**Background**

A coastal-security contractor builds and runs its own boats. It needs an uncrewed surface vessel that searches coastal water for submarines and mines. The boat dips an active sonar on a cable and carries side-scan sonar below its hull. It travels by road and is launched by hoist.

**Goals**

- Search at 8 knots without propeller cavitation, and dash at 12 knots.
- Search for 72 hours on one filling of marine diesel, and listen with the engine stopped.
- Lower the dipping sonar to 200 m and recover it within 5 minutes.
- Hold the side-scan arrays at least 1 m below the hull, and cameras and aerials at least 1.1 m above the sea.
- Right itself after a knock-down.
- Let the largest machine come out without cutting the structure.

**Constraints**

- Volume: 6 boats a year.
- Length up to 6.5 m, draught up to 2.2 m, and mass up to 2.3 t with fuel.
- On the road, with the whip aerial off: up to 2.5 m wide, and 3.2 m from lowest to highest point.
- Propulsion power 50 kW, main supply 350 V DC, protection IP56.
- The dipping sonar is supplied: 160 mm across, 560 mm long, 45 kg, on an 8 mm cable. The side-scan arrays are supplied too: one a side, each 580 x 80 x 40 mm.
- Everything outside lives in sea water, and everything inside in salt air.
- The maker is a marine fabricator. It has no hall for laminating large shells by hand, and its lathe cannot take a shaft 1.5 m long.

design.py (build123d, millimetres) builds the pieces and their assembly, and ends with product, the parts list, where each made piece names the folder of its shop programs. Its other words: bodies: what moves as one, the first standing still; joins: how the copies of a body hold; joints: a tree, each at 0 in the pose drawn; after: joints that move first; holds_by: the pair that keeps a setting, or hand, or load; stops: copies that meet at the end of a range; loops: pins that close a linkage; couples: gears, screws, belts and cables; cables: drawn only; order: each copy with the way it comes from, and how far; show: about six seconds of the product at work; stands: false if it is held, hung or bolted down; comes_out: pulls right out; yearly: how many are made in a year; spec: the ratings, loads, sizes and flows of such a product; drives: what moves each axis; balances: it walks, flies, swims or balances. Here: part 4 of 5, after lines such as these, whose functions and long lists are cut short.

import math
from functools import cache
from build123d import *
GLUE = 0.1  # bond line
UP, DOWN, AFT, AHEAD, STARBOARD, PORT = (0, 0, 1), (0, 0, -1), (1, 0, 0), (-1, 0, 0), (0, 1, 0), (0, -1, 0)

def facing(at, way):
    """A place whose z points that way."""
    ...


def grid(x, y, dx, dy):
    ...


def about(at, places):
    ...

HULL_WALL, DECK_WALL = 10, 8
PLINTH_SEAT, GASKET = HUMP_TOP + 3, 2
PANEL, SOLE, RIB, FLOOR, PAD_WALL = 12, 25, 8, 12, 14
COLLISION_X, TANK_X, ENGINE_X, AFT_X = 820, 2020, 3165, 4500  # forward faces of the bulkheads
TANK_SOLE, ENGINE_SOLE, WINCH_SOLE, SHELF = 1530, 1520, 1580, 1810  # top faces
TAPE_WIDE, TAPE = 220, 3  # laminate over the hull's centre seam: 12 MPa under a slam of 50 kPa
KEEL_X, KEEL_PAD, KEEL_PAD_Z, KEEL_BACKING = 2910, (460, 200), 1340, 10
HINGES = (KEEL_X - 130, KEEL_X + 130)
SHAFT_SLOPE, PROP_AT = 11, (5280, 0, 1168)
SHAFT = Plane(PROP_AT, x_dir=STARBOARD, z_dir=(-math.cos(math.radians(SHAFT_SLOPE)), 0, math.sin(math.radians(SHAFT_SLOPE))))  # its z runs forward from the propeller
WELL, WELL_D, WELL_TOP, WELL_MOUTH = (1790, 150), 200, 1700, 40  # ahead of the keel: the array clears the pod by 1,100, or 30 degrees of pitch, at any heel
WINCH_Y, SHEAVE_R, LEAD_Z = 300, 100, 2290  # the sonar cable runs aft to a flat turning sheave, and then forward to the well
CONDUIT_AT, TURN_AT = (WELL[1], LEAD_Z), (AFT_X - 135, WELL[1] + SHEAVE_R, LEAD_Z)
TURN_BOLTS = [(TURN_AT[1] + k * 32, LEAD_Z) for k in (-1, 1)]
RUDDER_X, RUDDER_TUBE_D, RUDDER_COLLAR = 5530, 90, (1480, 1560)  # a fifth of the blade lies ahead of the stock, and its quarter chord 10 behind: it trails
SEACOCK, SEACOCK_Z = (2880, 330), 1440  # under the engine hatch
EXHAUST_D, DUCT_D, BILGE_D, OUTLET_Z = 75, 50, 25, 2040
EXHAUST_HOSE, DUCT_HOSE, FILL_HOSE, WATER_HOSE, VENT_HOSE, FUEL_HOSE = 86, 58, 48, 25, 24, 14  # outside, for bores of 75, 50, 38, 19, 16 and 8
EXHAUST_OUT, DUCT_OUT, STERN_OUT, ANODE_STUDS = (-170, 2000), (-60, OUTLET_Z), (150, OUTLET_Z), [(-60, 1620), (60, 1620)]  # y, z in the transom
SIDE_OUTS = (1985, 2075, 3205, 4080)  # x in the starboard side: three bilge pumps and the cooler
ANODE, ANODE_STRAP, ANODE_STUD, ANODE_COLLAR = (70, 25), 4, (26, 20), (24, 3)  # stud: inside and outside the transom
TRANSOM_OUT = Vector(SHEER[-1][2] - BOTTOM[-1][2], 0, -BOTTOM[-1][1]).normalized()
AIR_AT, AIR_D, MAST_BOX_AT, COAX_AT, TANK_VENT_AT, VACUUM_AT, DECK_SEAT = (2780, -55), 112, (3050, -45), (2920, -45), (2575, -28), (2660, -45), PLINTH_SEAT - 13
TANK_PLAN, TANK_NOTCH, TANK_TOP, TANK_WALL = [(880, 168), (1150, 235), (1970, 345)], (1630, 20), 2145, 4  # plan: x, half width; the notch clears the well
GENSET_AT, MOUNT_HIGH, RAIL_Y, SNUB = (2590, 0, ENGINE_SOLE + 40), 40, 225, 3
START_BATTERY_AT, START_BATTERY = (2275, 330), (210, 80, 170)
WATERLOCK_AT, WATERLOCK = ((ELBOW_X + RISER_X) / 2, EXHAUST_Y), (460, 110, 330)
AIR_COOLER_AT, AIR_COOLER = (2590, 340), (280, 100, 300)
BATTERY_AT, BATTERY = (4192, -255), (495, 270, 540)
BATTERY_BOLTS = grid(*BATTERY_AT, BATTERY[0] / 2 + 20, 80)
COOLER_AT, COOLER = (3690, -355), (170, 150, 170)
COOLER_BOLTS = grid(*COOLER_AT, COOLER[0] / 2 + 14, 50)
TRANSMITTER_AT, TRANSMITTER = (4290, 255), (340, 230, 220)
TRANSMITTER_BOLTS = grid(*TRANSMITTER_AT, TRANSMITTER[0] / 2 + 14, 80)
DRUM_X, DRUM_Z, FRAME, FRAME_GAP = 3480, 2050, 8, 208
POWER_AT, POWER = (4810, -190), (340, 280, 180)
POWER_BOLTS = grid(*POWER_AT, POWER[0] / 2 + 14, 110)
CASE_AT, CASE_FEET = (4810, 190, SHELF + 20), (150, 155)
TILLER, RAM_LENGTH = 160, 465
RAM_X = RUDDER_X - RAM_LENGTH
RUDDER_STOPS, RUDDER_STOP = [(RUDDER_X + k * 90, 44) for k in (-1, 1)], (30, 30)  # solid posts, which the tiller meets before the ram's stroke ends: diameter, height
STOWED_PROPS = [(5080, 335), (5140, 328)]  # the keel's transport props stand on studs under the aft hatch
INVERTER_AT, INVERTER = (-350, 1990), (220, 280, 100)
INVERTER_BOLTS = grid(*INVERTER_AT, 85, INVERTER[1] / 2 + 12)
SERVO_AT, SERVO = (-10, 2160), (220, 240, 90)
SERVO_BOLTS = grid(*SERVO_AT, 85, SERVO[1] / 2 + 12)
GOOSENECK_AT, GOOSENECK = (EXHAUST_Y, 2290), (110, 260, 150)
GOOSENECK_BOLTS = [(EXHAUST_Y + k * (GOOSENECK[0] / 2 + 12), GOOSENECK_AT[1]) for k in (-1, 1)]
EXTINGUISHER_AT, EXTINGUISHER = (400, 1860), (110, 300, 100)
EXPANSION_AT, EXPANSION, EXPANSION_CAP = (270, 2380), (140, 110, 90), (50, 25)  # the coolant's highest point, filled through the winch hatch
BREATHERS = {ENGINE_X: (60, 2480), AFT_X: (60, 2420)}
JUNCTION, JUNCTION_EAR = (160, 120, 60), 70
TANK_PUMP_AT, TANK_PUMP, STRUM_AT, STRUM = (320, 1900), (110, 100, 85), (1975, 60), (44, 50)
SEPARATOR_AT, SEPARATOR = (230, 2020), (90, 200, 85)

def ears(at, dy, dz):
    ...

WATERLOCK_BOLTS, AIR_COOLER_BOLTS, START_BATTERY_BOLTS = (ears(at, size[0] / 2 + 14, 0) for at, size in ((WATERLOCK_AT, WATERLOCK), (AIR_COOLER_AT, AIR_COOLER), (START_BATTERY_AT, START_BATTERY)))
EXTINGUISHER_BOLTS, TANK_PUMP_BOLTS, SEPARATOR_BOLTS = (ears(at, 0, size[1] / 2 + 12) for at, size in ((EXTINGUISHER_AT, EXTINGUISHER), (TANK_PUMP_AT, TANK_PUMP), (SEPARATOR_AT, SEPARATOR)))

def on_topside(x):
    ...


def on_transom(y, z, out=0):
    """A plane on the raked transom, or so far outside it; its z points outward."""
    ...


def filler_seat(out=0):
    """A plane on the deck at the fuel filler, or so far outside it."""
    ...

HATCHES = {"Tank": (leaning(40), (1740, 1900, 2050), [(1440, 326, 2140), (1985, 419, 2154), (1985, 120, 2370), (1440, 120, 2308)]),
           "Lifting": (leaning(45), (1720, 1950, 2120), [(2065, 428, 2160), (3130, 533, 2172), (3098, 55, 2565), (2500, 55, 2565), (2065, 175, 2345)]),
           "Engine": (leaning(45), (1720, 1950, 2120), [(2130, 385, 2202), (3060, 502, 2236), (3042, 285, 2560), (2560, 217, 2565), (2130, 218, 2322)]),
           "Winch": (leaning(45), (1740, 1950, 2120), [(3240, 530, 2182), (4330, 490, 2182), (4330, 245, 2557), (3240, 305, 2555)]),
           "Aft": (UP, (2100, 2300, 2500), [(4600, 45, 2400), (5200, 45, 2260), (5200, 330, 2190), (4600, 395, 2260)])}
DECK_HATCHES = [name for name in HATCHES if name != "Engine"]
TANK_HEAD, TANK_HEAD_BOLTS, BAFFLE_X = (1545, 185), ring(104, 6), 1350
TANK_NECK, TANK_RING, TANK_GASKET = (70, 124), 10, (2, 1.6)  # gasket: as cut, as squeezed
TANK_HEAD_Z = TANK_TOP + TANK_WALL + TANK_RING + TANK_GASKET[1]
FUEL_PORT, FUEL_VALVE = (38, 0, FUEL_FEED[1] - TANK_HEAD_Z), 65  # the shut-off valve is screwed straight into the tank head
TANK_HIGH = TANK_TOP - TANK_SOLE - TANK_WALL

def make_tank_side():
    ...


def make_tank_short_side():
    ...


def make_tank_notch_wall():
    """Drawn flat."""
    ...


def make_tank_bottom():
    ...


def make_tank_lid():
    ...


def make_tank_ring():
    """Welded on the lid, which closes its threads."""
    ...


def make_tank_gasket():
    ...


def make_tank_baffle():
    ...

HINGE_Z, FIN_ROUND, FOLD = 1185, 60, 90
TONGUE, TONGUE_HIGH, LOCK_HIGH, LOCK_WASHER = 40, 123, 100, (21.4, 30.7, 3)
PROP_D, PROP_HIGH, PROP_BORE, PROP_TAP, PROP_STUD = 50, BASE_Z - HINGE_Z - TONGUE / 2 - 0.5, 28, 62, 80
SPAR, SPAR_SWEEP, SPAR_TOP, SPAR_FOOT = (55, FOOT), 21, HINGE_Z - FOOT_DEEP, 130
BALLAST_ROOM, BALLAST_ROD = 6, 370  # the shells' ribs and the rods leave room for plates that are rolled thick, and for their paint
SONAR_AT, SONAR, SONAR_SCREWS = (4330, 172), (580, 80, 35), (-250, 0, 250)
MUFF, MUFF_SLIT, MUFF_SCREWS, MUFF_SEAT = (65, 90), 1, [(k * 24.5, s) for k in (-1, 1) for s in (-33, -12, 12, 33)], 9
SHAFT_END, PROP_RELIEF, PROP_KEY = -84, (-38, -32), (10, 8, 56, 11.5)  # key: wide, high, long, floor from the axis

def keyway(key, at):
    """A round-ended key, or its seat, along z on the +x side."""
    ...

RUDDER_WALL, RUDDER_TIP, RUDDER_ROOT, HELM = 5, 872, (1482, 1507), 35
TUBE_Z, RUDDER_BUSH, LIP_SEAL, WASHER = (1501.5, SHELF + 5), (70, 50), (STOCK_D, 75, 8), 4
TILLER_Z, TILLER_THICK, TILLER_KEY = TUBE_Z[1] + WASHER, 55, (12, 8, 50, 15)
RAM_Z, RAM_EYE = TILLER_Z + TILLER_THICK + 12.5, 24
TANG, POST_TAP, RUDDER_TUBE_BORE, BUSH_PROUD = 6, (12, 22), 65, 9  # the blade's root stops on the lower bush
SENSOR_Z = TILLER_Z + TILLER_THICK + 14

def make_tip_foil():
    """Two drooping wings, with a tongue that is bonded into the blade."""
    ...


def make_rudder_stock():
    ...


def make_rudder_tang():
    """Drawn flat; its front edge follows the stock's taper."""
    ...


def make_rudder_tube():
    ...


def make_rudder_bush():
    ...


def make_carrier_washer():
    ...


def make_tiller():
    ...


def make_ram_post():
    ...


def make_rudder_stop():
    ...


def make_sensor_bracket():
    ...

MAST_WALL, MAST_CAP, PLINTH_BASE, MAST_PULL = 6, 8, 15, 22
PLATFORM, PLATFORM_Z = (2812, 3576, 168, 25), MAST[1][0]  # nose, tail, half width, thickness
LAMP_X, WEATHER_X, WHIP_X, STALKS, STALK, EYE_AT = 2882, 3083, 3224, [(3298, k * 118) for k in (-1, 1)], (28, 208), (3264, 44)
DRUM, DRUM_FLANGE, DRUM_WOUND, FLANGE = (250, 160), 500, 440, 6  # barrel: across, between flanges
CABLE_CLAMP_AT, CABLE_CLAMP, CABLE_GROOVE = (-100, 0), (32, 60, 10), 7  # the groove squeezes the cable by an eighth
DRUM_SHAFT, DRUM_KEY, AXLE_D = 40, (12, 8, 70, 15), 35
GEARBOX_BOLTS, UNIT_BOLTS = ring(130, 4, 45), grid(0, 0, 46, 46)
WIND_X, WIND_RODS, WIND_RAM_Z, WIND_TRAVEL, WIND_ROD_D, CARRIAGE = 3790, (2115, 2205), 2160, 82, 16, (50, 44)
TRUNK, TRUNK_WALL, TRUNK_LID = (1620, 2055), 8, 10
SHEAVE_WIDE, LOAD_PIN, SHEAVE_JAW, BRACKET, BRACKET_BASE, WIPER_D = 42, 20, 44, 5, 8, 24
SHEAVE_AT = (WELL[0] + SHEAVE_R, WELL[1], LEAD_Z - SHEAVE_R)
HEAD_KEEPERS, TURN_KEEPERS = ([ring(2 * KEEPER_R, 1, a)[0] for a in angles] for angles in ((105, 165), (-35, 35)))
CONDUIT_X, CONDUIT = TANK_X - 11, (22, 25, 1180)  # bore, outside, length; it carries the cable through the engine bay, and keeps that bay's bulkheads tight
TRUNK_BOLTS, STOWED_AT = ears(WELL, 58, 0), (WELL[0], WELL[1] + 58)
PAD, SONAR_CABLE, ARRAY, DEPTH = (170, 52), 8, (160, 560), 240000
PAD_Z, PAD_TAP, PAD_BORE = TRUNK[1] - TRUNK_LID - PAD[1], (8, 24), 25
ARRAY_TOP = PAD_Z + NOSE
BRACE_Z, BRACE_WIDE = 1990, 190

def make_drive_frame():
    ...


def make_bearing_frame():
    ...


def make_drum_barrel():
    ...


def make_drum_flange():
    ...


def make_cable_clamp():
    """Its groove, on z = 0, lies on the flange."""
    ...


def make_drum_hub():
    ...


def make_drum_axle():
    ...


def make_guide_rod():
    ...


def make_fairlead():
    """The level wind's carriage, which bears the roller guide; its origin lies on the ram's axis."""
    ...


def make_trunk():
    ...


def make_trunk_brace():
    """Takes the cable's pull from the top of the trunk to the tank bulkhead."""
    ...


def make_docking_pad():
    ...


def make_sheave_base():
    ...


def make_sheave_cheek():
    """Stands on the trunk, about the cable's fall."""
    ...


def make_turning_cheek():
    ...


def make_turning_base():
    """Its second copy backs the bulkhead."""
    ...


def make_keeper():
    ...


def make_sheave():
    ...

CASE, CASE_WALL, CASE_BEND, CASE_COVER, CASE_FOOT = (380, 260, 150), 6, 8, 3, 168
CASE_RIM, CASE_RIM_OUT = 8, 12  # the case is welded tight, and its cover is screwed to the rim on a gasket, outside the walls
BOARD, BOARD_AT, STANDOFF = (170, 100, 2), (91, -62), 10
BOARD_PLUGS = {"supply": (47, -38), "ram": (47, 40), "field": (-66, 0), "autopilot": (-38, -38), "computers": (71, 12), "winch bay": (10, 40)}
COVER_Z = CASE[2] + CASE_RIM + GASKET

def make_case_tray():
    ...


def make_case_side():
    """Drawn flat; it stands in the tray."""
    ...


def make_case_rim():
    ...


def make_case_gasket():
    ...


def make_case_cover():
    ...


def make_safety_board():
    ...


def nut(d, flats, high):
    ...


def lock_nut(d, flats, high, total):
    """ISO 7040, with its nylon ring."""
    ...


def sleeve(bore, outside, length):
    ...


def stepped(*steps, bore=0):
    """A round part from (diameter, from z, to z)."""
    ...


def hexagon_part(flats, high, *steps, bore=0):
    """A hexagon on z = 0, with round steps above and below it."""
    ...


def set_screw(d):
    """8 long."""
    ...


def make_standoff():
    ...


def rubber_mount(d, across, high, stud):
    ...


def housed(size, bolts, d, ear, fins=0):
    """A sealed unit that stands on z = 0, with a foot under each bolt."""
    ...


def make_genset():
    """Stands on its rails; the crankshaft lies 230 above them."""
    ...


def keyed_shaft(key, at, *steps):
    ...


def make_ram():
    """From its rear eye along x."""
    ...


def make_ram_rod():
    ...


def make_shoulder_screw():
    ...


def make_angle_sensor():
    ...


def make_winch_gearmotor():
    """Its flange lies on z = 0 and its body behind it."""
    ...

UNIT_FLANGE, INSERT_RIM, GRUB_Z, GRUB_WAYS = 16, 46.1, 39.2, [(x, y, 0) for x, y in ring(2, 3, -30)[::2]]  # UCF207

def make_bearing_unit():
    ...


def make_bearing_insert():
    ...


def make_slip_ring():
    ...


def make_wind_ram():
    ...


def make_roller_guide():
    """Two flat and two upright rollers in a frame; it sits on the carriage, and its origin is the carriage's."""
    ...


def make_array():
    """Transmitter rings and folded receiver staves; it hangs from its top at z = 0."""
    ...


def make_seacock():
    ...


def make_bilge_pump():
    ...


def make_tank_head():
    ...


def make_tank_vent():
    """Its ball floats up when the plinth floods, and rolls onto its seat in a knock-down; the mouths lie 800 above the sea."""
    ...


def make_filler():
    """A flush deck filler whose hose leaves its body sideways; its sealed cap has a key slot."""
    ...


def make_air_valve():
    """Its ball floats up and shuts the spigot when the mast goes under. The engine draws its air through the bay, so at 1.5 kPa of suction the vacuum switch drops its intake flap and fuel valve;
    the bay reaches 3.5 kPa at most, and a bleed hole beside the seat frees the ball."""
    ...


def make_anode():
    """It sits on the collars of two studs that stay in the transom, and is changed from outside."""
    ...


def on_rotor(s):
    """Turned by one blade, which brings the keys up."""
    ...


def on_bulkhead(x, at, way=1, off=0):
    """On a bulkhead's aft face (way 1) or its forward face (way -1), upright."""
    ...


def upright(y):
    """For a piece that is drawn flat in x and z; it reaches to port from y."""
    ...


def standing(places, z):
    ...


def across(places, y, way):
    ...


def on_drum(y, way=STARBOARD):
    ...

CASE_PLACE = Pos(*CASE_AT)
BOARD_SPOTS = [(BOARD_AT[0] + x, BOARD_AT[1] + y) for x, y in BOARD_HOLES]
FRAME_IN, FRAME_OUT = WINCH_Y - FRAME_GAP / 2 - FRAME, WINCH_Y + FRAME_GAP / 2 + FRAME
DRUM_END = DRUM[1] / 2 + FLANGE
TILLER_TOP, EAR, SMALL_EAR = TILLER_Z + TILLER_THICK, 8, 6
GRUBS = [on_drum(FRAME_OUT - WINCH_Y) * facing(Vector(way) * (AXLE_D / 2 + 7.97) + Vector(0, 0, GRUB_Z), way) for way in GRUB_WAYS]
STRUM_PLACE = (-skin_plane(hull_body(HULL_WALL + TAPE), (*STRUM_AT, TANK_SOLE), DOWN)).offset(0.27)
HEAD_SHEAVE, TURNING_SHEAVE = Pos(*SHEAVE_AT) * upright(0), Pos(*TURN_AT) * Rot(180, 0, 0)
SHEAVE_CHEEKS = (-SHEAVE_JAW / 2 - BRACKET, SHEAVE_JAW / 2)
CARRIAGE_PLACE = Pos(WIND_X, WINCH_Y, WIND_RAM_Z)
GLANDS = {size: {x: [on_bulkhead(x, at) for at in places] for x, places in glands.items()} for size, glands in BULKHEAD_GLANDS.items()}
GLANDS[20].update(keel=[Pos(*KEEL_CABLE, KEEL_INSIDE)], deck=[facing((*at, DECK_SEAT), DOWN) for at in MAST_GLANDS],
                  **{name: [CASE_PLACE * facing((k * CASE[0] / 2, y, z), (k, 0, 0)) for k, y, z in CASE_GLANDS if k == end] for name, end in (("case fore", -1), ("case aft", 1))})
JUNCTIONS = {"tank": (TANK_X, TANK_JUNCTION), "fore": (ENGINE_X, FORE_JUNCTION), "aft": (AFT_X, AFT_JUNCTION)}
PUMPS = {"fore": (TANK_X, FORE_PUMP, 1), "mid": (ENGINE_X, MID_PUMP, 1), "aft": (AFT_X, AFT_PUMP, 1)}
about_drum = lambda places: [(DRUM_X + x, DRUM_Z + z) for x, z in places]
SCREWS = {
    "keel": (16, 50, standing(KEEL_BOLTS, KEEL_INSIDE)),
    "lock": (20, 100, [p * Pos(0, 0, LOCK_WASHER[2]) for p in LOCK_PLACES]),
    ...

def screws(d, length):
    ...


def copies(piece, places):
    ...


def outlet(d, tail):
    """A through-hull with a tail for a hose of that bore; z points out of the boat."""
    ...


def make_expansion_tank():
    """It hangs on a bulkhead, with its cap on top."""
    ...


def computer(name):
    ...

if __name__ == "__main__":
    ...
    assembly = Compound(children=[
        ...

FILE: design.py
        Location() * make_tip_foil(),  # Tip foil-1
        Pos(RUDDER_X, 0, 0) * make_rudder_stock(),  # Rudder stock-1
        Pos(RUDDER_X, 0, 0) * upright(TANG / 2) * make_rudder_tang(),  # Rudder tang-1
        Pos(RUDDER_X, 0, 0) * make_rudder_tube(),  # Rudder tube-1
        *copies(make_rudder_bush(), [Pos(RUDDER_X, 0, z) for z in (TUBE_Z[0] - BUSH_PROUD, TUBE_Z[1] - 2 * LIP_SEAL[2] - RUDDER_BUSH[1])]),  # Rudder bush
        *copies(sleeve(*LIP_SEAL), [Pos(RUDDER_X, 0, TUBE_Z[1] - k * LIP_SEAL[2]) for k in (2, 1)]),  # Lip seal
        Pos(RUDDER_X, 0, TUBE_Z[1]) * make_carrier_washer(),  # Carrier washer-1
        Pos(RUDDER_X, 0, 0) * keyway(TILLER_KEY, TILLER_Z + TILLER_THICK / 2),  # Tiller key-1
        Pos(RUDDER_X, 0, TILLER_Z) * make_tiller(),  # Tiller-1
        Pos(RUDDER_X, 0, TILLER_TOP) * hexagon_part(30, 12, (12, -20, 0), (52, 0, 4)),  # Sensor magnet-1
        Pos(RUDDER_X, 0, SHELF) * make_sensor_bracket(),  # Sensor bracket-1
        Pos(RUDDER_X, 0, SENSOR_Z) * make_angle_sensor(),  # Angle sensor-1
        Pos(RAM_X, TILLER, SHELF) * make_ram_post(),  # Ram post-1
        Pos(RAM_X, TILLER, RAM_Z) * make_ram(),  # Steering ram-1
        Pos(RUDDER_X, TILLER, RAM_Z) * make_ram_rod(),  # Steering rod-1
        *copies(make_shoulder_screw(), standing([(RAM_X, TILLER), (RUDDER_X, TILLER)], TILLER_TOP)),  # Shoulder screw
        *copies(make_rudder_stop(), standing(RUDDER_STOPS, SHELF)),  # Rudder stop

        Pos(0, WINCH_Y, 0) * make_drive_frame(),  # Drive frame-1
        Pos(0, WINCH_Y, 0) * make_bearing_frame(),  # Bearing frame-1
        on_drum(FRAME_IN - WINCH_Y) * make_winch_gearmotor(),  # Winch gear motor-1
        on_drum(FRAME_IN - WINCH_Y) * keyed_shaft(DRUM_KEY, 56, (DRUM_SHAFT, -91.9, FRAME + 0.1), (48, FRAME + 0.1, 16), (DRUM_SHAFT - 0.03, 16, 96)),  # Winch output-1
        on_drum(0) * make_drum_barrel(),  # Drum barrel-1
        *copies(make_drum_flange(), [on_drum(-DRUM_END), on_drum(DRUM_END, PORT)]),  # Drum flange
        on_drum(-DRUM_END) * make_drum_hub(),  # Drum hub-1
        on_drum(DRUM_END, PORT) * make_drum_axle(),  # Drum axle-1
        on_drum(-DRUM[1] / 2) * sleeve(DRUM[0], DRUM_WOUND, DRUM[1]),  # Wound cable-1
        facing((DRUM_X + CABLE_CLAMP_AT[0], WINCH_Y + DRUM_END, DRUM_Z + CABLE_CLAMP_AT[1]), STARBOARD) * make_cable_clamp(),  # Cable clamp-1
        on_drum(FRAME_OUT - WINCH_Y) * make_bearing_unit(),  # Drum bearing-1
        on_drum(FRAME_OUT - WINCH_Y) * make_bearing_insert(),  # Drum bearing insert-1
        *copies(set_screw(8), GRUBS),  # Grub screw
        *copies(nut(12, 18, 10.8), across(about_drum(UNIT_BOLTS), FRAME_OUT - FRAME, PORT)),  # Weld nut
        on_drum(FRAME_OUT - WINCH_Y + UNIT_FLANGE) * make_slip_ring(),  # Slip ring-1
        on_drum(DRUM_END + 72) * stepped((13.9, -20, 0), (30, 0, 47.9)),  # Slip ring rotor-1
        *copies(make_guide_rod(), across([(WIND_X, z) for z in WIND_RODS], FRAME_IN + FRAME, STARBOARD)),  # Guide rod
        CARRIAGE_PLACE * make_fairlead(),  # Fairlead-1
        CARRIAGE_PLACE * make_roller_guide(),  # Roller guide-1
        facing((WIND_X, FRAME_IN, WIND_RAM_Z), PORT) * make_wind_ram(),  # Level wind ram-1
        facing((WIND_X, WINCH_Y - CARRIAGE[1] / 2, WIND_RAM_Z), PORT) * stepped((10, -25, 0), (20, 0, 205)),  # Level wind rod-1
        Pos(*WELL) * make_trunk(),  # Trunk-1
        Pos(0, 0, BRACE_Z) * make_trunk_brace(),  # Trunk brace-1
        Pos(*WELL, PAD_Z) * make_docking_pad(),  # Docking pad-1
        Pos(*STOWED_AT, TRUNK[1]) * hexagon_part(17, 4, (12, -44, 30)),  # Stowed switch-1
        Pos(*WELL, TRUNK[1]) * sleeve(SONAR_CABLE + 0.2, WIPER_D - GLUE, BRACKET_BASE),  # Cable wiper-1
        Pos(*WELL, TRUNK[1]) * make_sheave_base(),  # Sheave base-1
        *copies(make_sheave_cheek(), [HEAD_SHEAVE * Pos(0, 0, z) for z in SHEAVE_CHEEKS]),  # Sheave cheek
        *copies(make_turning_base(), [on_bulkhead(AFT_X, TURN_AT[1:], way) for way in (-1, 1)]),  # Turning base
        *copies(make_turning_cheek(), [TURNING_SHEAVE * Pos(0, 0, z) for z in SHEAVE_CHEEKS]),  # Turning cheek
        *copies(make_keeper(), [HEAD_SHEAVE * Pos(*p) for p in HEAD_KEEPERS] + [TURNING_SHEAVE * Pos(*p) for p in TURN_KEEPERS]),  # Keeper
        *copies(make_sheave(), [HEAD_SHEAVE, TURNING_SHEAVE]),  # Sheave
        HEAD_SHEAVE * stepped((30, -37, -27), (LOAD_PIN, -27, 27), (16, 27, 49)),  # Sheave pin-1
        TURNING_SHEAVE * stepped((30, -45, -27), (LOAD_PIN, -27, 27), (16, 27, 49)),  # Load pin-1
        *copies(lock_nut(16, 24, 14.8, 19.6), [p * Pos(0, 0, SHEAVE_JAW / 2 + BRACKET) for p in (HEAD_SHEAVE, TURNING_SHEAVE)]),  # Sheave nut
        *copies(lock_nut(12, 18, 10.8, 14.4), [on_bulkhead(AFT_X, p, 1, BRACKET_BASE) for p in TURN_BOLTS]),  # Backing nut
        facing((CONDUIT_X, *CONDUIT_AT), AFT) * sleeve(*CONDUIT),  # Conduit-1
        *copies(hexagon_part(32, 5, bore=CONDUIT[1]), [on_bulkhead(TANK_X, CONDUIT_AT, -1), on_bulkhead(ENGINE_X, CONDUIT_AT)]),  # Conduit nut
        Pos(*WELL, ARRAY_TOP) * make_array(),  # Sonar array-1

        Pos(0, 0, TANK_SOLE) * make_tank_bottom(),  # Tank bottom-1
        Pos(0, 0, TANK_SOLE + TANK_WALL) * make_tank_side(),  # Tank side-1
        Pos(0, 0, TANK_SOLE + TANK_WALL) * make_tank_short_side(),  # Tank short side-1
        Pos(TANK_NOTCH[0], 0, TANK_SOLE + TANK_WALL) * upright(TANK_NOTCH[1] + TANK_WALL) * make_tank_notch_wall(),  # Tank notch wall-1
        facing((BAFFLE_X, 0, TANK_TOP - TANK_HIGH / 2), AFT) * make_tank_baffle(),  # Tank baffle-1
        Pos(0, 0, TANK_TOP) * make_tank_lid(),  # Tank lid-1
        Pos(*TANK_HEAD, TANK_TOP + TANK_WALL) * make_tank_ring(),  # Tank ring-1
        Pos(*TANK_HEAD, TANK_TOP + TANK_WALL + TANK_RING) * make_tank_gasket(),  # Tank gasket-1
        Pos(*TANK_HEAD, TANK_HEAD_Z) * make_tank_head(),  # Tank head-1
        filler_seat(0.3).location * make_filler(),  # Fuel filler-1
        Pos(*TANK_HEAD, TANK_HEAD_Z) * facing(FUEL_PORT, AFT) * hexagon_part(24, 8, (16, -11, 0), (34, 8, FUEL_VALVE - 15), (9, FUEL_VALVE - 15, FUEL_VALVE), bore=6),  # Fuel valve-1
        Pos(*TANK_VENT_AT, PLINTH_SEAT) * make_tank_vent(),  # Tank vent-1
        on_bulkhead(TANK_X, SEPARATOR_AT) * housed(SEPARATOR, about(SEPARATOR_AT, SEPARATOR_BOLTS), 6, EAR),  # Water separator-1
        Pos(*AIR_AT, PLINTH_SEAT + GLUE) * make_air_valve(),  # Air valve-1
        facing((*VACUUM_AT, DECK_SEAT), DOWN) * hexagon_part(27, 14, (20, -13, 0), (50, 14, 50)),  # Vacuum switch-1
        Pos(*START_BATTERY_AT, ENGINE_SOLE) * housed(START_BATTERY, about(START_BATTERY_AT, START_BATTERY_BOLTS), 8, EAR),  # Start battery-1
        Pos(*GENSET_AT) * make_genset(),  # Generator set-1
        Pos(*BATTERY_AT, WINCH_SOLE) * housed(BATTERY, about(BATTERY_AT, BATTERY_BOLTS), 10, EAR, 4),  # Battery-1
        Pos(*COOLER_AT, WINCH_SOLE) * housed(COOLER, about(COOLER_AT, COOLER_BOLTS), 8, EAR),  # Cooler-1
        on_bulkhead(ENGINE_X, EXPANSION_AT) * make_expansion_tank(),  # Expansion tank-1
        Pos(*POWER_AT, SHELF) * housed(POWER, about(POWER_AT, POWER_BOLTS), 8, EAR, 8),  # Power unit-1
        Pos(*TRANSMITTER_AT, WINCH_SOLE) * housed(TRANSMITTER, about(TRANSMITTER_AT, TRANSMITTER_BOLTS), 8, EAR, 8),  # Sonar transmitter-1
        Pos(*WATERLOCK_AT, ENGINE_SOLE) * housed(WATERLOCK, about(WATERLOCK_AT, WATERLOCK_BOLTS), 8, EAR),  # Silencer-1
        Pos(*AIR_COOLER_AT, ENGINE_SOLE) * housed(AIR_COOLER, about(AIR_COOLER_AT, AIR_COOLER_BOLTS), 8, EAR, 5),  # Air cooler-1
        on_bulkhead(ENGINE_X, GOOSENECK_AT, -1) * housed(GOOSENECK, about(GOOSENECK_AT, GOOSENECK_BOLTS), 6, EAR),  # Gooseneck-1
        on_bulkhead(ENGINE_X, EXTINGUISHER_AT, -1) * housed(EXTINGUISHER, about(EXTINGUISHER_AT, EXTINGUISHER_BOLTS), 6, EAR),  # Extinguisher-1
        on_bulkhead(ENGINE_X, INVERTER_AT) * housed(INVERTER, about(INVERTER_AT, INVERTER_BOLTS), 6, EAR),  # Inverter-1
        on_bulkhead(AFT_X, SERVO_AT, -1) * housed(SERVO, about(SERVO_AT, SERVO_BOLTS), 6, EAR, 6),  # Winch drive-1
        *copies(housed(JUNCTION, ears((0, 0), 0, JUNCTION_EAR), 5, SMALL_EAR), [*(on_bulkhead(*at, -1) for at in JUNCTIONS.values()), Pos(*MAST_BOX_AT, PLINTH_SEAT) * Rot(0, 0, 90)]),  # Junction box
        *copies(make_bilge_pump(), [on_bulkhead(*at) for at in PUMPS.values()]),  # Bilge pump
        on_bulkhead(TANK_X, TANK_PUMP_AT, -1) * housed(TANK_PUMP, about(TANK_PUMP_AT, TANK_PUMP_BOLTS), 6, EAR),  # Diaphragm pump-1
        STRUM_PLACE.location * stepped((STRUM[0], 0, STRUM[1] - 25), (19, STRUM[1] - 25, STRUM[1])),  # Strum-1
        Pos(*SEACOCK, SEACOCK_Z) * stepped((58, -5, 0), (33, 0, PAD_WALL + 26), bore=25),  # Sea inlet-1
        Pos(*SEACOCK, SEACOCK_Z + PAD_WALL) * make_seacock(),  # Seacock-1
        on_transom(*EXHAUST_OUT, GLUE).location * outlet(EXHAUST_D, EXHAUST_D - 0.2),  # Exhaust outlet-1
        on_transom(*DUCT_OUT, GLUE).location * outlet(DUCT_D, DUCT_D - 0.2),  # Duct outlet-1
        *copies(outlet(BILGE_D, 19), [on_transom(*STERN_OUT, GLUE).location] + [on_topside(x).offset(GLUE).location for x in SIDE_OUTS]),  # Bilge outlet
        on_transom((ANODE_STUDS[0][0] + ANODE_STUDS[1][0]) / 2, ANODE_STUDS[0][1], ANODE_COLLAR[1]).location * make_anode(),  # Anode-1
        *copies(stepped((8, -ANODE_STUD[0], 0), (ANODE_COLLAR[0], 0, ANODE_COLLAR[1]), (8, ANODE_COLLAR[1], ANODE_STUD[1])), [on_transom(*at).location for at in ANODE_STUDS]),  # Anode stud
        *copies(lock_nut(8, 13, 6.8, 9.2), [on_transom(*at, ANODE_COLLAR[1] + ANODE_STRAP).location for at in ANODE_STUDS]),  # Anode nut
        *copies(lock_nut(8, 13, 6.8, 9.2), [facing(on_transom(*at, -HULL_WALL - TAPE).origin, -TRANSOM_OUT) for at in ANODE_STUDS]),  # Nut M8
        *copies(hexagon_part(36, 8, (32, -10, 0), (34, 8, 35), bore=WATER_HOSE + 0.2), sum(GLANDS[32].values(), [])),  # Gland M32
        *copies(hexagon_part(25, 6, (20, -9, 0), (24, 6, 27), bore=FUEL_HOSE + 0.2), sum(GLANDS[20].values(), [])),  # Gland M20
        *copies(hexagon_part(41, 8, (32, -10, 0), (38, 8, 22)), [on_bulkhead(x, at, way) for (x, at), way in zip(BREATHERS.items(), (1, -1))]),  # Breather

        *copies(rubber_mount(8, 30, CASE_AT[2] - SHELF, 20), standing(grid(*CASE_AT[:2], *CASE_FEET), SHELF)),  # Case mount
        CASE_PLACE * make_case_tray(),  # Case tray-1
        *copies(make_case_side(), [CASE_PLACE * Pos(0, 0, CASE_WALL) * upright(y) for y in (CASE_WALL - CASE[1] / 2, CASE[1] / 2)]),  # Case side
        CASE_PLACE * Pos(0, 0, CASE[2]) * make_case_rim(),  # Case rim-1
        CASE_PLACE * Pos(0, 0, CASE[2] + CASE_RIM) * make_case_gasket(),  # Case gasket-1
        CASE_PLACE * Pos(0, 0, COVER_Z) * make_case_cover(),  # Case cover-1
        *copies(make_standoff(), [CASE_PLACE * p for p in standing(BOARD_SPOTS, CASE_WALL)]),  # Standoff
        CASE_PLACE * Pos(*BOARD_AT, CASE_WALL + STANDOFF) * make_safety_board(),  # Safety board-1
        computer("Autopilot"),  # Autopilot-1
        computer("Sonar processor"),  # Sonar processor-1
        computer("Radio and switch"),  # Radio and switch-1

        *screws(3, 6),  # Screw M3x6
        *screws(4, 10),  # Screw M4x10
        *screws(4, 12),  # Screw M4x12
        *screws(5, 16),  # Screw M5x16
        *screws(6, 16),  # Screw M6x16
        *screws(6, 20),  # Screw M6x20
        *screws(6, 25),  # Screw M6x25
        *screws(6, 30),  # Screw M6x30
        *screws(6, 90),  # Screw M6x90
        *screws(8, 16),  # Screw M8x16
        *screws(8, 20),  # Screw M8x20
        *screws(8, 25),  # Screw M8x25
        *screws(8, 30),  # Screw M8x30
        *screws(8, 40),  # Screw M8x40
        *screws(8, 70),  # Screw M8x70
        *screws(10, 20),  # Screw M10x20
        *screws(10, 25),  # Screw M10x25
        *screws(10, 30),  # Screw M10x30
        *screws(10, 35),  # Screw M10x35
        *screws(10, 50),  # Screw M10x50
        *screws(10, 80),  # Screw M10x80
        *screws(10, 140),  # Screw M10x140
        *screws(12, 40),  # Screw M12x40
        *screws(12, 45),  # Screw M12x45
        *screws(12, 55),  # Screw M12x55
        *screws(12, 130),  # Screw M12x130
        *screws(16, 50),  # Screw M16x50
        *screws(20, 100),  # Screw M20x100
    ])


# ---------------------------------------------------------------- product
YELLOW, BLACK, WHITE, LAMINATE = "#e9cf1c paint", "black paint", "white plastic", "#c9c2a8 plastic"
STAINLESS, ALLOY, SHEET, BRONZE, MOULDED, PANELS, ACETAL = "stainless steel 316", "aluminium 6061-T6", "aluminium 5052-H32", "phosphor bronze", "bakelite", "phenolic laminate", "acetal (POM)"
MADE = [(MOULDED, YELLOW, "Hull port, Hull starboard, Deck, Tank hatch, Lifting hatch, Engine hatch, Winch hatch, Aft hatch, Plinth, Mast"), (MOULDED, BLACK, "Fin port, Fin starboard, Pod port, Pod starboard, Rudder port, Rudder starboard"), (MOULDED, LAMINATE, "Trunk, Tank coaming, Lifting coaming, Engine coaming, Winch coaming, Aft coaming"),
        (PANELS, LAMINATE, "Collision bulkhead, Tank bulkhead, Engine bulkhead, Aft bulkhead, Tank sole, Engine sole, Winch sole, Steering shelf, Trunk brace, Plinth base, Rudder tube"), (PANELS, YELLOW, "Platform"),
        ("PA12", BLACK, "Nose fairing, Middle fairing, Tail fairing, Tip foil"), ("PA12", "white paint", "Camera housing"), ("rubber EPDM", "yellow rubber", "Plinth gasket"), ("rubber EPDM", "black rubber", "Case gasket"), ("rubber NBR", "black rubber", "Tank gasket"),
        (STAINLESS, BLACK, "Hinge base, Hinge cheek, Stop block, Knuckle, Spar, Pod frame, Frame spacer, Ballast plate"),
        (STAINLESS, "stainless steel", "Keel backing, Hinge pin, Pin cap, Inner shaft, Strut backing, Stern tube, Thrust web, Thrust cheek, Rudder stock, Rudder tang, Guide rod, Platform insert"),
        (STAINLESS, "stainless steel", "Tank bottom, Tank side, Tank short side, Tank notch wall, Tank baffle, Tank lid, Tank ring, Drive frame, Bearing frame, Drum flange, Drum barrel, Drum hub, Drum axle, Sheave base, Sheave cheek"),
        (STAINLESS, "stainless steel", "Turning base, Turning cheek, Keeper, Cable clamp, Transport prop"),
        (BRONZE, "bronze", "Propeller, Hinge bush"), (BRONZE, BLACK, "Strut"), (ALLOY, BLACK, "Antenna stalk"),
        (ALLOY, "aluminium", "Thrust housing, Tiller, Ram post, Rudder stop"),
        (SHEET, "aluminium", "Sensor bracket, Case tray, Case side, Case rim, Case cover"),
        (ACETAL, WHITE, "Rudder bush, Carrier washer, Fairlead, Docking pad, Sheave"), ("FR4", "green plastic", "Safety board")]


def thread(male, d, pitch, start, end, at=(0, 0)):
    return {"male": male, "d": d, "pitch": pitch, "from": [*at, start], "to": [*at, end]}


def unit(name, finish, grams, *threads, material=None):
    return {"bought": name, "finish": finish, "grams": grams, **({"threads": list(threads)} if threads else {}), **({"material": material} if material else {})}


STUD = thread(True, 16, 2, 0, -20)
MOTOR_NAME = "liquid-cooled permanent-magnet motor 350 V 50 kW 2500 rpm with resolver, IP67"
RAM_NAME = "ball screw linear actuator 24 V 2500 N 45 mm/s, stroke 200, with PTFE-lined eyes, holding brake and its own driver with CAN and an enable input"
WINCH_NAME = "servo gear motor 350 V 3 kW with planetary gearbox 50:1, spring brake and multi-turn encoder"
WIND_NAME = "ball screw linear actuator 24 V 1500 N 20 mm/s, stroke 170, with encoder and its own driver with CAN and safe torque off"
THRUST_NAME, UNIT_NAME = "double-row angular contact ball bearing 3206-2RS", "flanged bearing unit UCF207 in stainless, shaft 35, bolts 92 apart"
SLIP_RING_NAME = "slip ring, 6 ways, 400 V 10 A, in a flanged bell"
BOW_CAMERA_NAME = "marine Ethernet camera 24 V 5 W IP68"
MUFF_NAME = "two-piece keyed clamp coupling in stainless, bore 35, 65 x 90"
BOUGHT = {
    "Seam tape": unit("biaxial glass tape 220 wide, four plies, laid wet in epoxy", LAMINATE, 7500, material="resin"),
    **{f"{name} bulkhead bed": unit(f"filled epoxy resin, {grams} g", "grey plastic", grams, material="resin") for name, grams in (("Collision", 100), ("Tank", 130), ("Engine", 140), ("Aft", 130))},
    **{f"{name} bulkhead cap": unit(f"filled epoxy resin adhesive, {grams} g", "grey plastic", grams, material="resin") for name, grams in (("Collision", 70), ("Tank", 100), ("Engine", 125), ("Aft", 170))},
    "Keel bedding": unit("filled epoxy resin for bedding, 260 g", "grey plastic", 260, material="resin"),
    "Tube potting": unit("pourable epoxy chocking resin", "grey plastic", 180, material="resin"),
    "Lamp": unit("all-round LED navigation lamp 24 V 3 W", WHITE, 450, STUD),
    "Weather sensor": unit("ultrasonic weather station 24 V 2 W on its post", WHITE, 700, STUD),
    "Whip": unit("glass-fibre whip antenna 1.2 m, 50 ohm, with its coaxial lead", WHITE, 1200, STUD),
    "Satellite antenna": unit("satellite navigation antenna with built-in receiver 24 V 2 W, CAN", WHITE, 400, thread(False, 16, 2, 0, 18)),
    "Bow camera": unit(BOW_CAMERA_NAME, WHITE, 500, STUD),
    "Bow camera window": unit(BOW_CAMERA_NAME, "black plastic", 40),
    "Side camera": unit("barrel Ethernet camera 24 V 3 W IP68", "black plastic", 220),
    "Stop button": unit("mushroom stop button, 2 break contacts, 24 V, IP67", "red plastic", 70, thread(True, 22, 1.5, 0, 16)),
    "Stop button nut": unit("nut of the stop button, M22x1.5", "black plastic", 5, thread(False, 22, 1.5, 0, 6)),
    "Pod electronics": unit("side-scan transceiver with attitude sensor 24 V 40 W, pressure-tight", "dark grey paint", 4000,
                            *({"male": False, "d": 8, "pitch": 1.25, "from": [x, k * SPAR[1] / 2, 0], "to": [x, k * (SPAR[1] / 2 - 20), 0]} for x in SONAR_SCREWS for k in (-1, 1))),
    "Side-scan array": unit("side-scan sonar transducer of four elements", "#b5482a plastic", 3800),
    "Lock switch": unit("inductive sensor M12x1 24 V IP68, 4 mm range on all metals, long", "stainless steel", 50, thread(True, 12, 1, 0, -60)),
    "Switch seal": unit("bonded seal for M12, 19 x 1.5, stainless and NBR", "stainless steel", 2),
    "Prop stud": {"bought": "ROD M20x80", "finish": "stainless steel"},
    "Lock washer": unit("wedge-lock washer pair for M20, 30.7 across, stainless 254 SMO", "stainless steel", 9),
    "Pod anode": unit("zinc disc anode 70 x 25 with an M8 stud", "zinc", 620, thread(True, 8, 1.25, 0, -16)),
    "Stowed switch": unit("inductive sensor M12x1 24 V IP68, 8 mm range on all metals", "stainless steel", 40, thread(True, 12, 1, 0, -36)),
    "Ballast rod": {"bought": f"ROD M16x{BALLAST_ROD}", "finish": "stainless steel"},
    **{f"Nut M{d}": {"bought": f"ISO7040 M{d}", "finish": "stainless steel"} for d in (8, 12, 16)},
    "Sheave nut": {"bought": "ISO7040 M16", "finish": "stainless steel"},
    "Backing nut": {"bought": "ISO7040 M12", "finish": "stainless steel"},
    "Anode nut": {"bought": "ISO7040 M8", "finish": "stainless steel"},

    "Foot washer": {"bought": "ISO7089 M10", "finish": "stainless steel"},
    "Weld nut": {"bought": "ISO4032 M12", "finish": "stainless steel"},
    "Hatch screw": {"bought": "ISO10642 M5x16", "finish": "stainless steel"},
    "Seat screw": {"bought": "ISO10642 M5x20", "finish": "stainless steel"},
    **{f"{name} hatch seal": unit(f"self-adhesive closed-cell EPDM foam tape 10 x 3, {metres} m", "black rubber", round(5 * metres), material="foam") for name, metres in zip(HATCHES, (1.6, 3, 2.3, 3, 1.7))},
    "Grub screw": {"bought": "ISO4026 M8x8", "finish": "stainless steel"},
    "Propeller washer": {"bought": "ISO7089 M24", "finish": "bronze"},
    "Thin nut": {"bought": "ISO4035 M24", "finish": "bronze"},
    "Propeller nut": {"bought": "ISO4032 M24", "finish": "bronze"},
    "Set screw": {"bought": "ISO4026 M6x8", "finish": "stainless steel"},
    "Tail shaft": unit("marine propeller shaft 35 x 1537 in 316, straight to 0.1, with ISO 4566 taper 1:10, M24 thread and two key seats", "stainless steel", 11300, thread(True, 24, 3, PROP_RELIEF[0], SHAFT_END), material=STAINLESS),
    "Muff": unit(MUFF_NAME, "stainless steel", 750, *({"male": False, "d": 6, "pitch": 1, "from": [-MUFF_SLIT, *at], "to": [-20, *at]} for at in MUFF_SCREWS)),
    "Muff cap": unit(MUFF_NAME, "stainless steel", 650),
    "Muff key": unit("parallel key DIN6885 A 10 x 8 x 36", "stainless steel", 21),
    "Shim": unit("laminated peel shim 11 x 30 x 2, stainless", "stainless steel", 10),
    "Motor chock": unit("adjustable steel machine chock 60 across, 34 to 46 high, with a spherical top", "stainless steel", 650),
    "Propeller key": unit("parallel key DIN6885 A 10 x 8 x 56", "stainless steel", 34),
    "Coupling key": unit("parallel key DIN6885 A 8 x 7 x 50", "stainless steel", 21),
    "Tiller key": unit("parallel key DIN6885 A 12 x 8 x 50", "stainless steel", 36),
    "Strut bearing": unit("water-lubricated cutless bearing 35 x 48 x 140", "brass", 600),
    "Tube bearing": unit("water-lubricated composite bearing 35 x 42 x 100", "dark grey plastic", 50),
    "Shaft seal": unit("dripless stern tube lip seal for a 35 shaft, with its clamp and water feed", "black rubber", 400, material="rubber NBR"),
    "Thrust bearing outer": unit(THRUST_NAME, "steel", 180),
    "Thrust bearing inner": unit(THRUST_NAME, "steel", 110),
    "Bearing nut": unit("self-locking bearing nut M30x1.5", "steel", 45, thread(False, 30, 1.5, 0, 7)),
    "Coupling": unit("flexible jaw coupling 325 N m, keyed bores 28 and 32, with set screws", "orange paint", 2600),
    "Motor": unit(MOTOR_NAME, "#2f5d8a paint", 55000),
    "Motor rotor": unit(MOTOR_NAME, "steel", 20000),
    "Engine mount": unit("fail-safe marine engine mount 76 x 40 M10, 1000 N/mm sideways, whose steel cup snubs it at 3 mm every way; stud 25 mm and tapped hole", "zinc steel", 620, thread(True, 10, 1.5, 0, -25), thread(False, 10, 1.5, MOUNT_HIGH, MOUNT_HIGH - 15)),
    "Case mount": unit("rubber buffer mount 30 x 20 M8, stud 20 mm and tapped hole", "black rubber", 45, thread(True, 8, 1.25, 0, -20), thread(False, 8, 1.25, 20, 8)),
    "Lip seal": unit("rudder stock lip ring for a 60 stock, 75 x 8, with a stainless garter", "black rubber", 20, material="rubber NBR"),
    "Sensor magnet": unit("magnet carrier M12 of the angle sensor", "stainless steel", 130, thread(True, 12, 1.75, 0, -20)),
    "Angle sensor": unit("absolute magnetic angle sensor 24 V, CAN", "black plastic", 90, *(thread(False, 4, 0.7, 22, 12, (x, 0)) for x in (-16, 16))),
    "Steering ram": unit(RAM_NAME, "dark grey paint", 5500),
    "Steering rod": unit(RAM_NAME, "stainless steel", 900),
    "Shoulder screw": unit("shoulder screw ISO7379 16 x 25, M12", "stainless steel", 90, thread(True, 12, 1.75, 0, -18)),
    "Winch gear motor": unit(WINCH_NAME, "black paint", 22000, *(thread(False, 10, 1.5, 0, -16, at) for at in GEARBOX_BOLTS)),
    "Winch output": unit(WINCH_NAME, "steel", 2000),
    "Wound cable": unit("aramid-strength sonar cable 8 mm, 250 m", "#e07a1f plastic", 21900),
    "Drum bearing": unit(UNIT_NAME, "stainless steel", 1100),
    "Drum bearing insert": unit(UNIT_NAME, "steel", 260, *({"male": False, "d": 8, "pitch": 1.25, "from": [x * INSERT_RIM / 2, y * INSERT_RIM / 2, GRUB_Z], "to": [x * AXLE_D / 2, y * AXLE_D / 2, GRUB_Z]} for x, y, _ in GRUB_WAYS)),
    "Slip ring": unit(SLIP_RING_NAME, "aluminium", 1050),
    "Slip ring rotor": unit(SLIP_RING_NAME, "brass", 150),
    "Cable wiper": unit("rubber wiper grommet 24 x 8 for an 8 mm cable", "black rubber", 4, material="rubber NBR"),
    "Level wind ram": unit(WIND_NAME, "dark grey paint", 1900),
    "Level wind rod": unit(WIND_NAME, "stainless steel", 400, thread(True, 10, 1.5, 0, -25)),
    "Roller guide": unit("four-roller cable guide for cables to 10, rollers 30 on sealed bearings", "stainless steel", 900),
    "Conduit": unit("stainless conduit 25 x 1.5, 1180 long, with M25x1.5 ends, deburred", "stainless steel", 1030, thread(True, 25, 1.5, 0, 20), thread(True, 25, 1.5, CONDUIT[2], CONDUIT[2] - 20)),
    "Conduit nut": unit("conduit lock nut M25x1.5", "stainless steel", 15, thread(False, 25, 1.5, 0, 5)),
    "Sheave pin": unit("sheave axle bolt 20 x 54, M16", "stainless steel", 210, thread(True, 16, 2, 27, 49)),
    "Sonar transmitter": unit("sonar transmitter 350 V 2 kW pulsed, with matching transformer and the array's Ethernet modem", "dark grey paint", 20000),
    "Load pin": unit("load pin 20 mm, 10 kN", "stainless steel", 260, thread(True, 16, 2, 27, 49)),
    "Sonar array": unit("active dipping sonar array, transmitters and receivers", "#3a3f44 paint", 45000),
    "Tank head": unit("tank head with fill and vent tails, pickup with an M16x1.5 port, return with a check valve and no dip tube, and level sender", "aluminium", 900,
                      {"male": False, "d": 16, "pitch": 1.5, "from": list(FUEL_PORT), "to": [FUEL_PORT[0] - 14, *FUEL_PORT[1:]]}),
    "Fuel valve": unit("coaxial diesel shut-off solenoid valve 24 V 10 W, shut without current, M16x1.5, with a tail for 8 mm hose", "brass", 300, thread(True, 16, 1.5, 0, -11)),
    "Tank vent": unit("fuel tank vent head M20x1.5 with ball float, roll-over valve and flame gauze, for 16 mm hose", "stainless steel", 450, thread(True, 20, 1.5, 0, -13)),
    "Water separator": unit("diesel filter and water separator 120 l/h with metal bowl, drain and water sensor 24 V", "aluminium", 1400),
    "Vacuum switch": unit("differential pressure switch 24 V 3 A that opens at 1.5 kPa, M20x1.5 with a sealed reference port, IP68", "black plastic", 120, thread(True, 20, 1.5, 0, -13)),
    "Start battery": unit("lithium iron phosphate start battery 24 V 25 Ah, 500 A for 10 s, with management, protection, thermistor, fuse and isolator", "#2e6b4f paint", 6000),
    "Fuel filler": unit("unvented flush deck filler with a side tail for 38 mm diesel hose, and a screw cap on an O-ring", "stainless steel", 420),
    "Air valve": unit("flanged air inlet head 100 with ball float and bleed hole", "stainless steel", 1800),
    "Generator set": unit("water-cooled marine diesel generator set 350 V DC 55 kW with rectifier, starter 24 V 2.5 kW, alternator 28 V 40 A, sea-water pump, wet exhaust elbow, air filter, and fuel and intake shut-offs that close without current", "#c8ccd0 paint", 280000),
    "Battery": unit("liquid-cooled lithium battery 350 V 18 kWh with management, protection, thermistors, fuse and a burst disc with a spigot for 50 mm duct", "#2e6b4f paint", 150000),
    "Cooler": unit("heat exchanger with coolant pump and sea-water pump 24 V 160 W", "#2f5d8a paint", 8500),
    "Expansion tank": unit("coolant expansion tank 1 litre with a 1 bar pressure cap and a hose tail in its bottom", WHITE, 400),
    "Power unit": unit("power distribution unit 350 V 200 A with fuses, precharge, contactors, insulation monitor, 24 V 1.5 kW converter and backup battery", "aluminium", 24000),
    "Silencer": unit("waterlock silencer 14 litres for 75 mm hose", "dark grey plastic", 3500),
    "Gooseneck": unit("exhaust gooseneck for 75 mm hose", "dark grey plastic", 1500),
    "Air cooler": unit("sea-water cooled engine room air cooler 5 kW with fan 24 V 120 W", "aluminium", 9000),
    "Extinguisher": unit("automatic clean-agent extinguisher for 2 m3 with heat bulb and pressure switch", "#c0281e paint", 3500),
    "Inverter": unit("liquid-cooled motor inverter 350 V 250 A with safe torque off", "aluminium", 11000),
    "Winch drive": unit("servo drive 350 V 20 A with brake output and safe torque off", "aluminium", 5000),
    "Junction box": unit("sealed field junction box 24 V with switched outputs, CAN, Ethernet switch and M12 sockets", "grey plastic", 900),
    "Bilge pump": unit("bilge pump 24 V 50 W with level switch and check valve", "#c0281e plastic", 600),
    "Diaphragm pump": unit("self-priming diaphragm bilge pump 24 V 50 W, 3 m lift, with flap valves and an input for a level sensor", "#c0281e plastic", 1500),
    "Strum": unit("weighted bronze strum for 19 mm hose, with a level sensor 24 V", "bronze", 280),
    "Sea inlet": unit("bronze through-hull fitting G1", "bronze", 250, thread(True, 33, 2.309, 4, PAD_WALL + 26)),
    "Seacock": unit("bronze seacock G1 with strainer and a 24 V actuator with hand override", "bronze", 3400, thread(False, 33, 2.309, 0, 30)),
    "Exhaust outlet": unit("transom exhaust outlet 75 with flap", "stainless steel", 260),
    "Duct outlet": unit("stainless transom outlet 50 with a sprung flap", "stainless steel", 190),
    "Anode": unit("zinc hull anode 200 x 70 x 25 on a cast-in strap with two holes", "zinc", 1900),
    "Anode stud": unit("anode fixing stud M8 x 46 with a welded collar 24", "stainless steel", 28, thread(True, 8, 1.25, 0, -ANODE_STUD[0]), thread(True, 8, 1.25, ANODE_COLLAR[1], ANODE_STUD[1])),
    "Bilge outlet": unit("through-hull outlet 25 with a tail for 19 mm hose", "stainless steel", 90),
    "Gland M32": unit("watertight gland M32x1.5 IP68", "black plastic", 35, thread(True, 32, 1.5, 0, -10)),
    "Gland M20": unit("watertight gland M20x1.5 IP68", "black plastic", 12, thread(True, 20, 1.5, 0, -9)),
    "Breather": unit("pressure-equalising membrane vent M32x1.5 IP68, 16 l/min at 1.2 kPa", "black plastic", 25, thread(True, 32, 1.5, 0, -10)),
    "Standoff": unit("hexagon pillar M3 x 10, male and female", "brass", 2, thread(True, 3, 0.5, 0, -4), thread(False, 3, 0.5, STANDOFF, STANDOFF - 7)),
    "Autopilot": unit("autopilot computer with inertial unit, CAN and Ethernet 24 V 25 W", "black anodised aluminium", 900),
    "Sonar processor": unit("sonar processor 24 V 45 W", "black anodised aluminium", 900),
    "Radio and switch": unit("data radio with network switch 24 V 20 W", "black anodised aluminium", 800),
    **{f"Screw M{d}x{length}": {"bought": f"ISO4762 M{d}x{length}", "finish": "stainless steel"} for d, length, _ in SCREWS.values()}}
PIECES = {name: {"folder": name.lower().replace(" ", "_"), "material": material, "finish": finish} for material, finish, names in MADE for name in names.split(", ")}
PIECES["Antenna stalk"]["threads"] = [thread(True, 16, 2, -4, -20), thread(True, 16, 2, STALK[1] + 4, STALK[1] + 16)]
PIECES["Platform insert"]["threads"] = [thread(False, 16, 2, 0, PLATFORM[3])]
PIECES["Transport prop"]["threads"] = [thread(False, 20, 2.5, PROP_BORE, PROP_TAP)]


def named(text):
    """Copies from a list such as "Spar-1, Knuckle*2": no number is the first copy, *2 the first two, *3-4 the third and fourth."""
    out = []
    for item in text.split(", "):
        name, star, numbers = item.partition("*")
        first, _, last = numbers.rpartition("-")
        out += [f"{name}-{n}" for n in range(int(first or 1), int(last) + 1)] if star else [name if name[0] == "@" or name.rpartition("-")[2].isdigit() else name + "-1"]
    return out


def screw_names(*groups):
    names, count = [], {}
    for group, (d, length, places) in SCREWS.items():
        first = count.get((d, length), 0)
        count[d, length] = first + len(places)
        names += [f"Screw M{d}x{length}-{first + k + 1}" for k in range(len(places)) if group in groups]
    return names


def gland_names(size, *groups):
    keys = [key for key, places in GLANDS[size].items() for _ in places]
    return ", ".join(f"Gland M{size}-{k}" for k, key in enumerate(keys, 1) if key in groups)


def put(text, way=None, travel=None, **more):
    return {"put": named(text), **({"from": list(way), "travel": travel} if way else {}), **more}


def each(text, way, travel):
    """One copy after the other."""
    return [{"put": [name], "from": list(way), "travel": travel} for name in named(text)]


def screwed(*groups, beyond=2):
    return [{"put": screw_names(g), "from": [round(v, 4) for v in Plane(SCREWS[g][2][0]).z_dir], "travel": SCREWS[g][1] + beyond} for g in groups]


def square_on(name, planes, travel, first=1):
    """Copies that each go in along the z of their own plane."""
    return [put(f"{name}-{k}", [round(v, 5) for v in plane.z_dir], travel) for k, plane in enumerate(planes, first)]


def group(name, *steps):
    return {"group": name, "steps": list(steps)}


def joined(how, *pairs):
    """Each pair: one copy, then those that are joined to it."""
    return [[a, b, how] for one, others in pairs for a in named(one) for b in named(others)]


def run(d, finish, *corners, bodies=()):
    """A cable or hose through corners that are rounded to over three diameters; bodies: the number of the point from which another body carries it."""
    points, through, body = [Vector(p) for p in corners], [], "hull"
    for k, p in enumerate(points):
        body = dict(bodies).get(k, body)
        ways = [(b - a).normalized() for a, b in zip(points[max(k - 1, 0):k + 1], points[max(k, 1):k + 2])]
        cut = max(3.5 * d, 14) * math.tan(math.radians(ways[0].get_angle(ways[-1]) / 2))
        spots = [(p - ways[0] * cut, ways[0]), (p + ways[1] * cut, ways[1])] if cut > 0.5 else [(p, ways[0])]
        through += [[body, [round(v, 1) for v in at], [round(v, 3) for v in way]] for at, way in spots]
    return {"d": d, "finish": finish, "through": through}


FORWARD, ASTERN = tuple(round(v, 5) for v in SHAFT.z_dir), tuple(round(-v, 5) for v in SHAFT.z_dir)
OUTBOARD = tuple(round(v, 5) for v in TRANSOM_OUT)
MAST_WAY = (round(math.sin(math.radians(MAST_PULL)), 4), 0, round(math.cos(math.radians(MAST_PULL)), 4))
LOCK_OUT = 72 * 360
LOCKS, STAYS = {"fore lock": LOCK_OUT, "aft lock": LOCK_OUT}, {"fore stay": 23 * 360, "aft stay": 23 * 360}
UNLOCKED = {**LOCKS, **STAYS}
PAID_OUT = round(math.radians((DRUM[0] + DRUM_WOUND) / 4), 2)  # mm of cable a degree, on the middle layer
POWER_CABLE, RAIL, SIGNAL, BOND, HOSE = "orange rubber", "red rubber", "grey rubber", "green rubber", "black rubber"
BOARD_TOP, UNIT_TOP, MAST_BOX = CASE_AT[2] + CASE_WALL + STANDOFF + BOARD[2] + 10, CASE_AT[2] + CASE_WALL + 44, PLINTH_SEAT + JUNCTION[2]
POWER_FRONT, POWER_BACK, INVERTER_FACE = POWER_AT[0] - POWER[0] / 2, POWER_AT[0] + POWER[0] / 2, ENGINE_X + PANEL + INVERTER[2]
AFT_BOX, FORE_BOX, TANK_BOX = AFT_X - JUNCTION[2], ENGINE_X - JUNCTION[2] / 2, TANK_X - JUNCTION[2]
PLUG = {name: (CASE_AT[0] + BOARD_AT[0] + x, CASE_AT[1] + BOARD_AT[1] + y) for name, (x, y) in BOARD_PLUGS.items()}
TRANSMITTER_TOP, COOLER_TOP, COOLER_SIDE, LOOP_Z = WINCH_SOLE + TRANSMITTER[2], WINCH_SOLE + COOLER[2], COOLER_AT[1] + COOLER[1] / 2, 2225
KEYS_UP = tuple(round(v, 5) for v in Plane(on_rotor(0)).x_dir)


def round_sheave(centre, first, second, angles):
    """The sonar cable's points in a sheave's groove; the angles count from the way first toward the way second."""
    u, v = Vector(first), Vector(second)
    return [["hull", [round(c, 1) for c in Vector(centre) + (u * math.cos(a) + v * math.sin(a)) * (SHEAVE_R + 0.5)], [round(c, 3) for c in v * math.cos(a) - u * math.sin(a)]] for a in map(math.radians, angles)]


def pump_top(name, aside=0):
    x, (y, z), way = PUMPS[name]
    return x + PANEL * (way > 0) + 46 * way, y + aside, z + 70


def on_flange(x, out, z):
    """A point by the drum's clamp, so far outside that flange."""
    return DRUM_X + x, WINCH_Y + DRUM_END + out, DRUM_Z + z


def to_side(x):
    """The last two corners of a hose to an outlet in the starboard side."""
    return on_topside(x).offset(-150).origin, on_topside(x).offset(-50).origin


def over_loop(x):
    """The same, from the top of a loop."""
    return (*tuple(to_side(x)[0])[:2], LOOP_Z), *to_side(x)


product = {
    "name": "Anti-submarine uncrewed surface vessel",
    "yearly": 6,
    "balances": True,  # it floats
    "stands": False,
    "pieces": {**PIECES, **BOUGHT},
    "bodies": {
        "hull": named("Hull port, Hull starboard, Deck"),
        "keel": named("Knuckle*2, Hinge bush*2, Spar*2, Pod frame*2, Frame spacer*2, Ballast plate*10, Ballast rod*2, Nut M16*4, Nut M12*4, Pod electronics, Side-scan array*2, Pod anode*2, Pod port, Pod starboard, Fin port, Fin starboard")
        + screw_names("spars", "pod", "port sonar", "starboard sonar"),
        "fore lock": screw_names("lock")[:1] + named("Lock washer-1"),
        "aft lock": screw_names("lock")[1:] + named("Lock washer-2"),
        "fore stay": named("Transport prop-1"),
        "aft stay": named("Transport prop-2"),
        "propeller": named("Propeller, Tail shaft, Inner shaft, Muff, Muff cap, Muff key*2, Propeller key, Coupling key, Propeller washer, Thin nut, Propeller nut, Thrust bearing inner, Bearing nut, Coupling, Motor rotor")
        + screw_names("muff"),
        "rudder": named("Rudder port, Rudder starboard, Tip foil, Rudder stock, Rudder tang, Tiller key, Tiller, Sensor magnet, Shoulder screw-2") + screw_names("tiller"),
        "ram": named("Steering ram"),
        "ram rod": named("Steering rod"),
        "drum": named("Winch output, Drum barrel, Drum flange*2, Drum hub, Drum axle, Wound cable, Cable clamp, Drum bearing insert, Grub screw*2, Slip ring rotor") + screw_names("cable clamp"),
        "fairlead": named("Fairlead, Roller guide, Level wind rod") + screw_names("roller guide"),
        "sheave": named("Sheave-1"),
        "turning sheave": named("Sheave-2"),
        "array": named("Sonar array")},
    "joins": [
        *joined("glue", ("Hull port", "Hull starboard"), ("Hull port, Hull starboard", "Seam tape, Deck, Engine sole, Winch sole, Tube potting, Rudder tube"),
                *((f"{name} bulkhead bed", f"Hull port, Hull starboard, {name} bulkhead") for name in ("Collision", "Tank", "Engine", "Aft")),
                *((f"{name} bulkhead cap", f"Hull port, Hull starboard, Deck, {name} bulkhead") for name in ("Collision", "Tank", "Engine", "Aft")),
                ("Keel bedding", "Hinge base, Hull port, Hull starboard, Seam tape, Keel backing"),
                ("Tank sole", "Collision bulkhead, Tank bulkhead"), ("Steering shelf", "Aft bulkhead, Rudder tube, Prop stud*2"), ("Hull port", "Exhaust outlet, Duct outlet"), ("Hull starboard", "Trunk, Bilge outlet*5"),
                ("Stern tube", "Tube bearing, Tube potting"), ("Trunk brace", "Trunk, Tank bulkhead"), ("Sheave base", "Cable wiper"), ("Drum axle", "Slip ring rotor"), ("Platform", "Platform insert*6"),
                ("Deck", "Fuel filler, Air valve"), *((f"{name} coaming", f"Deck, {name} hatch seal") for name in DECK_HATCHES), ("Engine coaming", "Lifting hatch, Engine hatch seal"),
                ("Plinth", "Plinth base, Mast"), ("Mast", "Platform"), ("Camera housing", "Side camera*2"), ("Hinge base", "Nose fairing, Middle fairing, Tail fairing"),
                ("Fin port", "Fin starboard"), ("Fin port, Fin starboard", "Spar*2"), ("Rudder port", "Rudder starboard"), ("Rudder port, Rudder starboard", "Rudder stock, Rudder tang, Tip foil")),
        # all welds are TIG
        *joined("weld", ("Hinge base", "Hinge cheek*4, Stop block*2"), ("Knuckle-1", "Spar-1"), ("Knuckle-2", "Spar-2"), ("Rudder stock", "Rudder tang"), ("Thrust web", "Thrust cheek*2"), ("Bearing frame", "Weld nut*4"),
                ("Sheave cheek*2", "Sheave base, Keeper*2"), ("Turning cheek*2", "Turning base-1, Keeper*3-4"), ("Drum barrel", "Drum flange*2"), ("Drum flange-1", "Drum hub"), ("Drum flange-2", "Drum axle"),
                ("Tank side, Tank short side, Tank notch wall", "Tank bottom, Tank lid"), ("Tank side, Tank short side", "Tank notch wall, Tank baffle"), ("Tank side", "Tank short side"), ("Tank baffle", "Tank bottom"), ("Tank lid", "Tank ring"),
                ("Case tray", "Case side*2, Case rim"), ("Case rim", "Case side*2")),
        *joined("press", ("Knuckle-1", "Hinge bush-1"), ("Knuckle-2", "Hinge bush-2"), ("Rudder tube", "Rudder bush*2, Lip seal*2"), ("Inner shaft", "Thrust bearing inner")),
        *joined("clamp", ("Shaft seal", "Stern tube"), ("Muff", "Tail shaft, Inner shaft"), ("Tiller", "Rudder stock")),
        *joined("rests", ("Strum", "Seam tape")),
        *joined("linked", ("Wound cable", "Drum barrel"))],
    "joints": [
        *({"name": name, "type": "screw", "on": "hull", "moves": name, "at": [x, 0, HINGE_Z + LOCK_HIGH], "axis": list(STARBOARD), "pitch": 2.5, "range": [0, LOCK_OUT], "comes_out": True} for name, x in zip(LOCKS, HINGES)),
        # A hoist folds the keel ashore. The lock screws hold it down; folded, the same screws hold the transport props on its tongues, and the hoist stays on until they do
        {"name": "keel", "type": "hinge", "on": "hull", "moves": "keel", "at": [KEEL_X, 0, HINGE_Z], "axis": list(AHEAD), "range": [0, FOLD], "after": UNLOCKED, "holds_by": [screw_names("lock")[0], "Knuckle-1"]},
        # the props come off their stowage studs before the keel is folded
        *({"name": name, "type": "screw", "on": "hull", "moves": name, "at": [*at, SHELF], "axis": list(UP), "pitch": 2.5, "range": [0, STAYS[name]], "comes_out": True} for name, at in zip(STAYS, STOWED_PROPS)),
        {"name": "propeller", "type": "hinge", "on": "hull", "moves": "propeller", "at": list(PROP_AT), "axis": list(ASTERN)},
        {"name": "rudder", "type": "hinge", "on": "hull", "moves": "rudder", "at": [RUDDER_X, 0, TILLER_Z], "axis": list(UP), "range": [-HELM, HELM]},
        {"name": "ram swing", "type": "hinge", "on": "hull", "moves": "ram", "at": [RAM_X, TILLER, RAM_Z], "axis": list(UP)},
        {"name": "ram stroke", "type": "slide", "on": "ram", "moves": "ram rod", "at": [RAM_X + 265, TILLER, RAM_Z], "axis": list(AFT), "range": [-95, 95]},
        {"name": "winch", "type": "hinge", "on": "hull", "moves": "drum", "at": [DRUM_X, WINCH_Y, DRUM_Z], "axis": list(STARBOARD), "range": [0, round(DEPTH / PAID_OUT)]},
        {"name": "level wind", "type": "slide", "on": "hull", "moves": "fairlead", "at": [WIND_X, WINCH_Y, WIND_RAM_Z], "axis": list(STARBOARD), "range": [-WIND_TRAVEL, WIND_TRAVEL]},
        {"name": "sheave", "type": "hinge", "on": "hull", "moves": "sheave", "at": list(SHEAVE_AT), "axis": list(PORT)},
        {"name": "turning sheave", "type": "hinge", "on": "hull", "moves": "turning sheave", "at": list(TURN_AT), "axis": list(DOWN)},
        {"name": "array", "type": "cord", "on": "hull", "moves": "array", "at": [*WELL, SHEAVE_AT[2]], "axis": list(DOWN), "range": [0, DEPTH]}],
    "loops": [{"between": ["ram rod", "rudder"], "at": [RUDDER_X, TILLER, RAM_Z], "axis": list(UP)}],
    # the ratio is that of the middle layer of cable; the idle sheaves turn with the cable
    "couples": [{"follows": "array", "drive": "winch", "ratio": PAID_OUT, "drum": "Wound cable-1"}],
    "stops": [{"joint": "keel", "at": at, "between": ["Knuckle-1", "Stop block-1"]} for at in (0, FOLD)]
    + [{"joint": "level wind", "at": k * WIND_TRAVEL, "between": ["Fairlead-1", frame]} for k, frame in ((-1, "Drive frame-1"), (1, "Bearing frame-1"))],
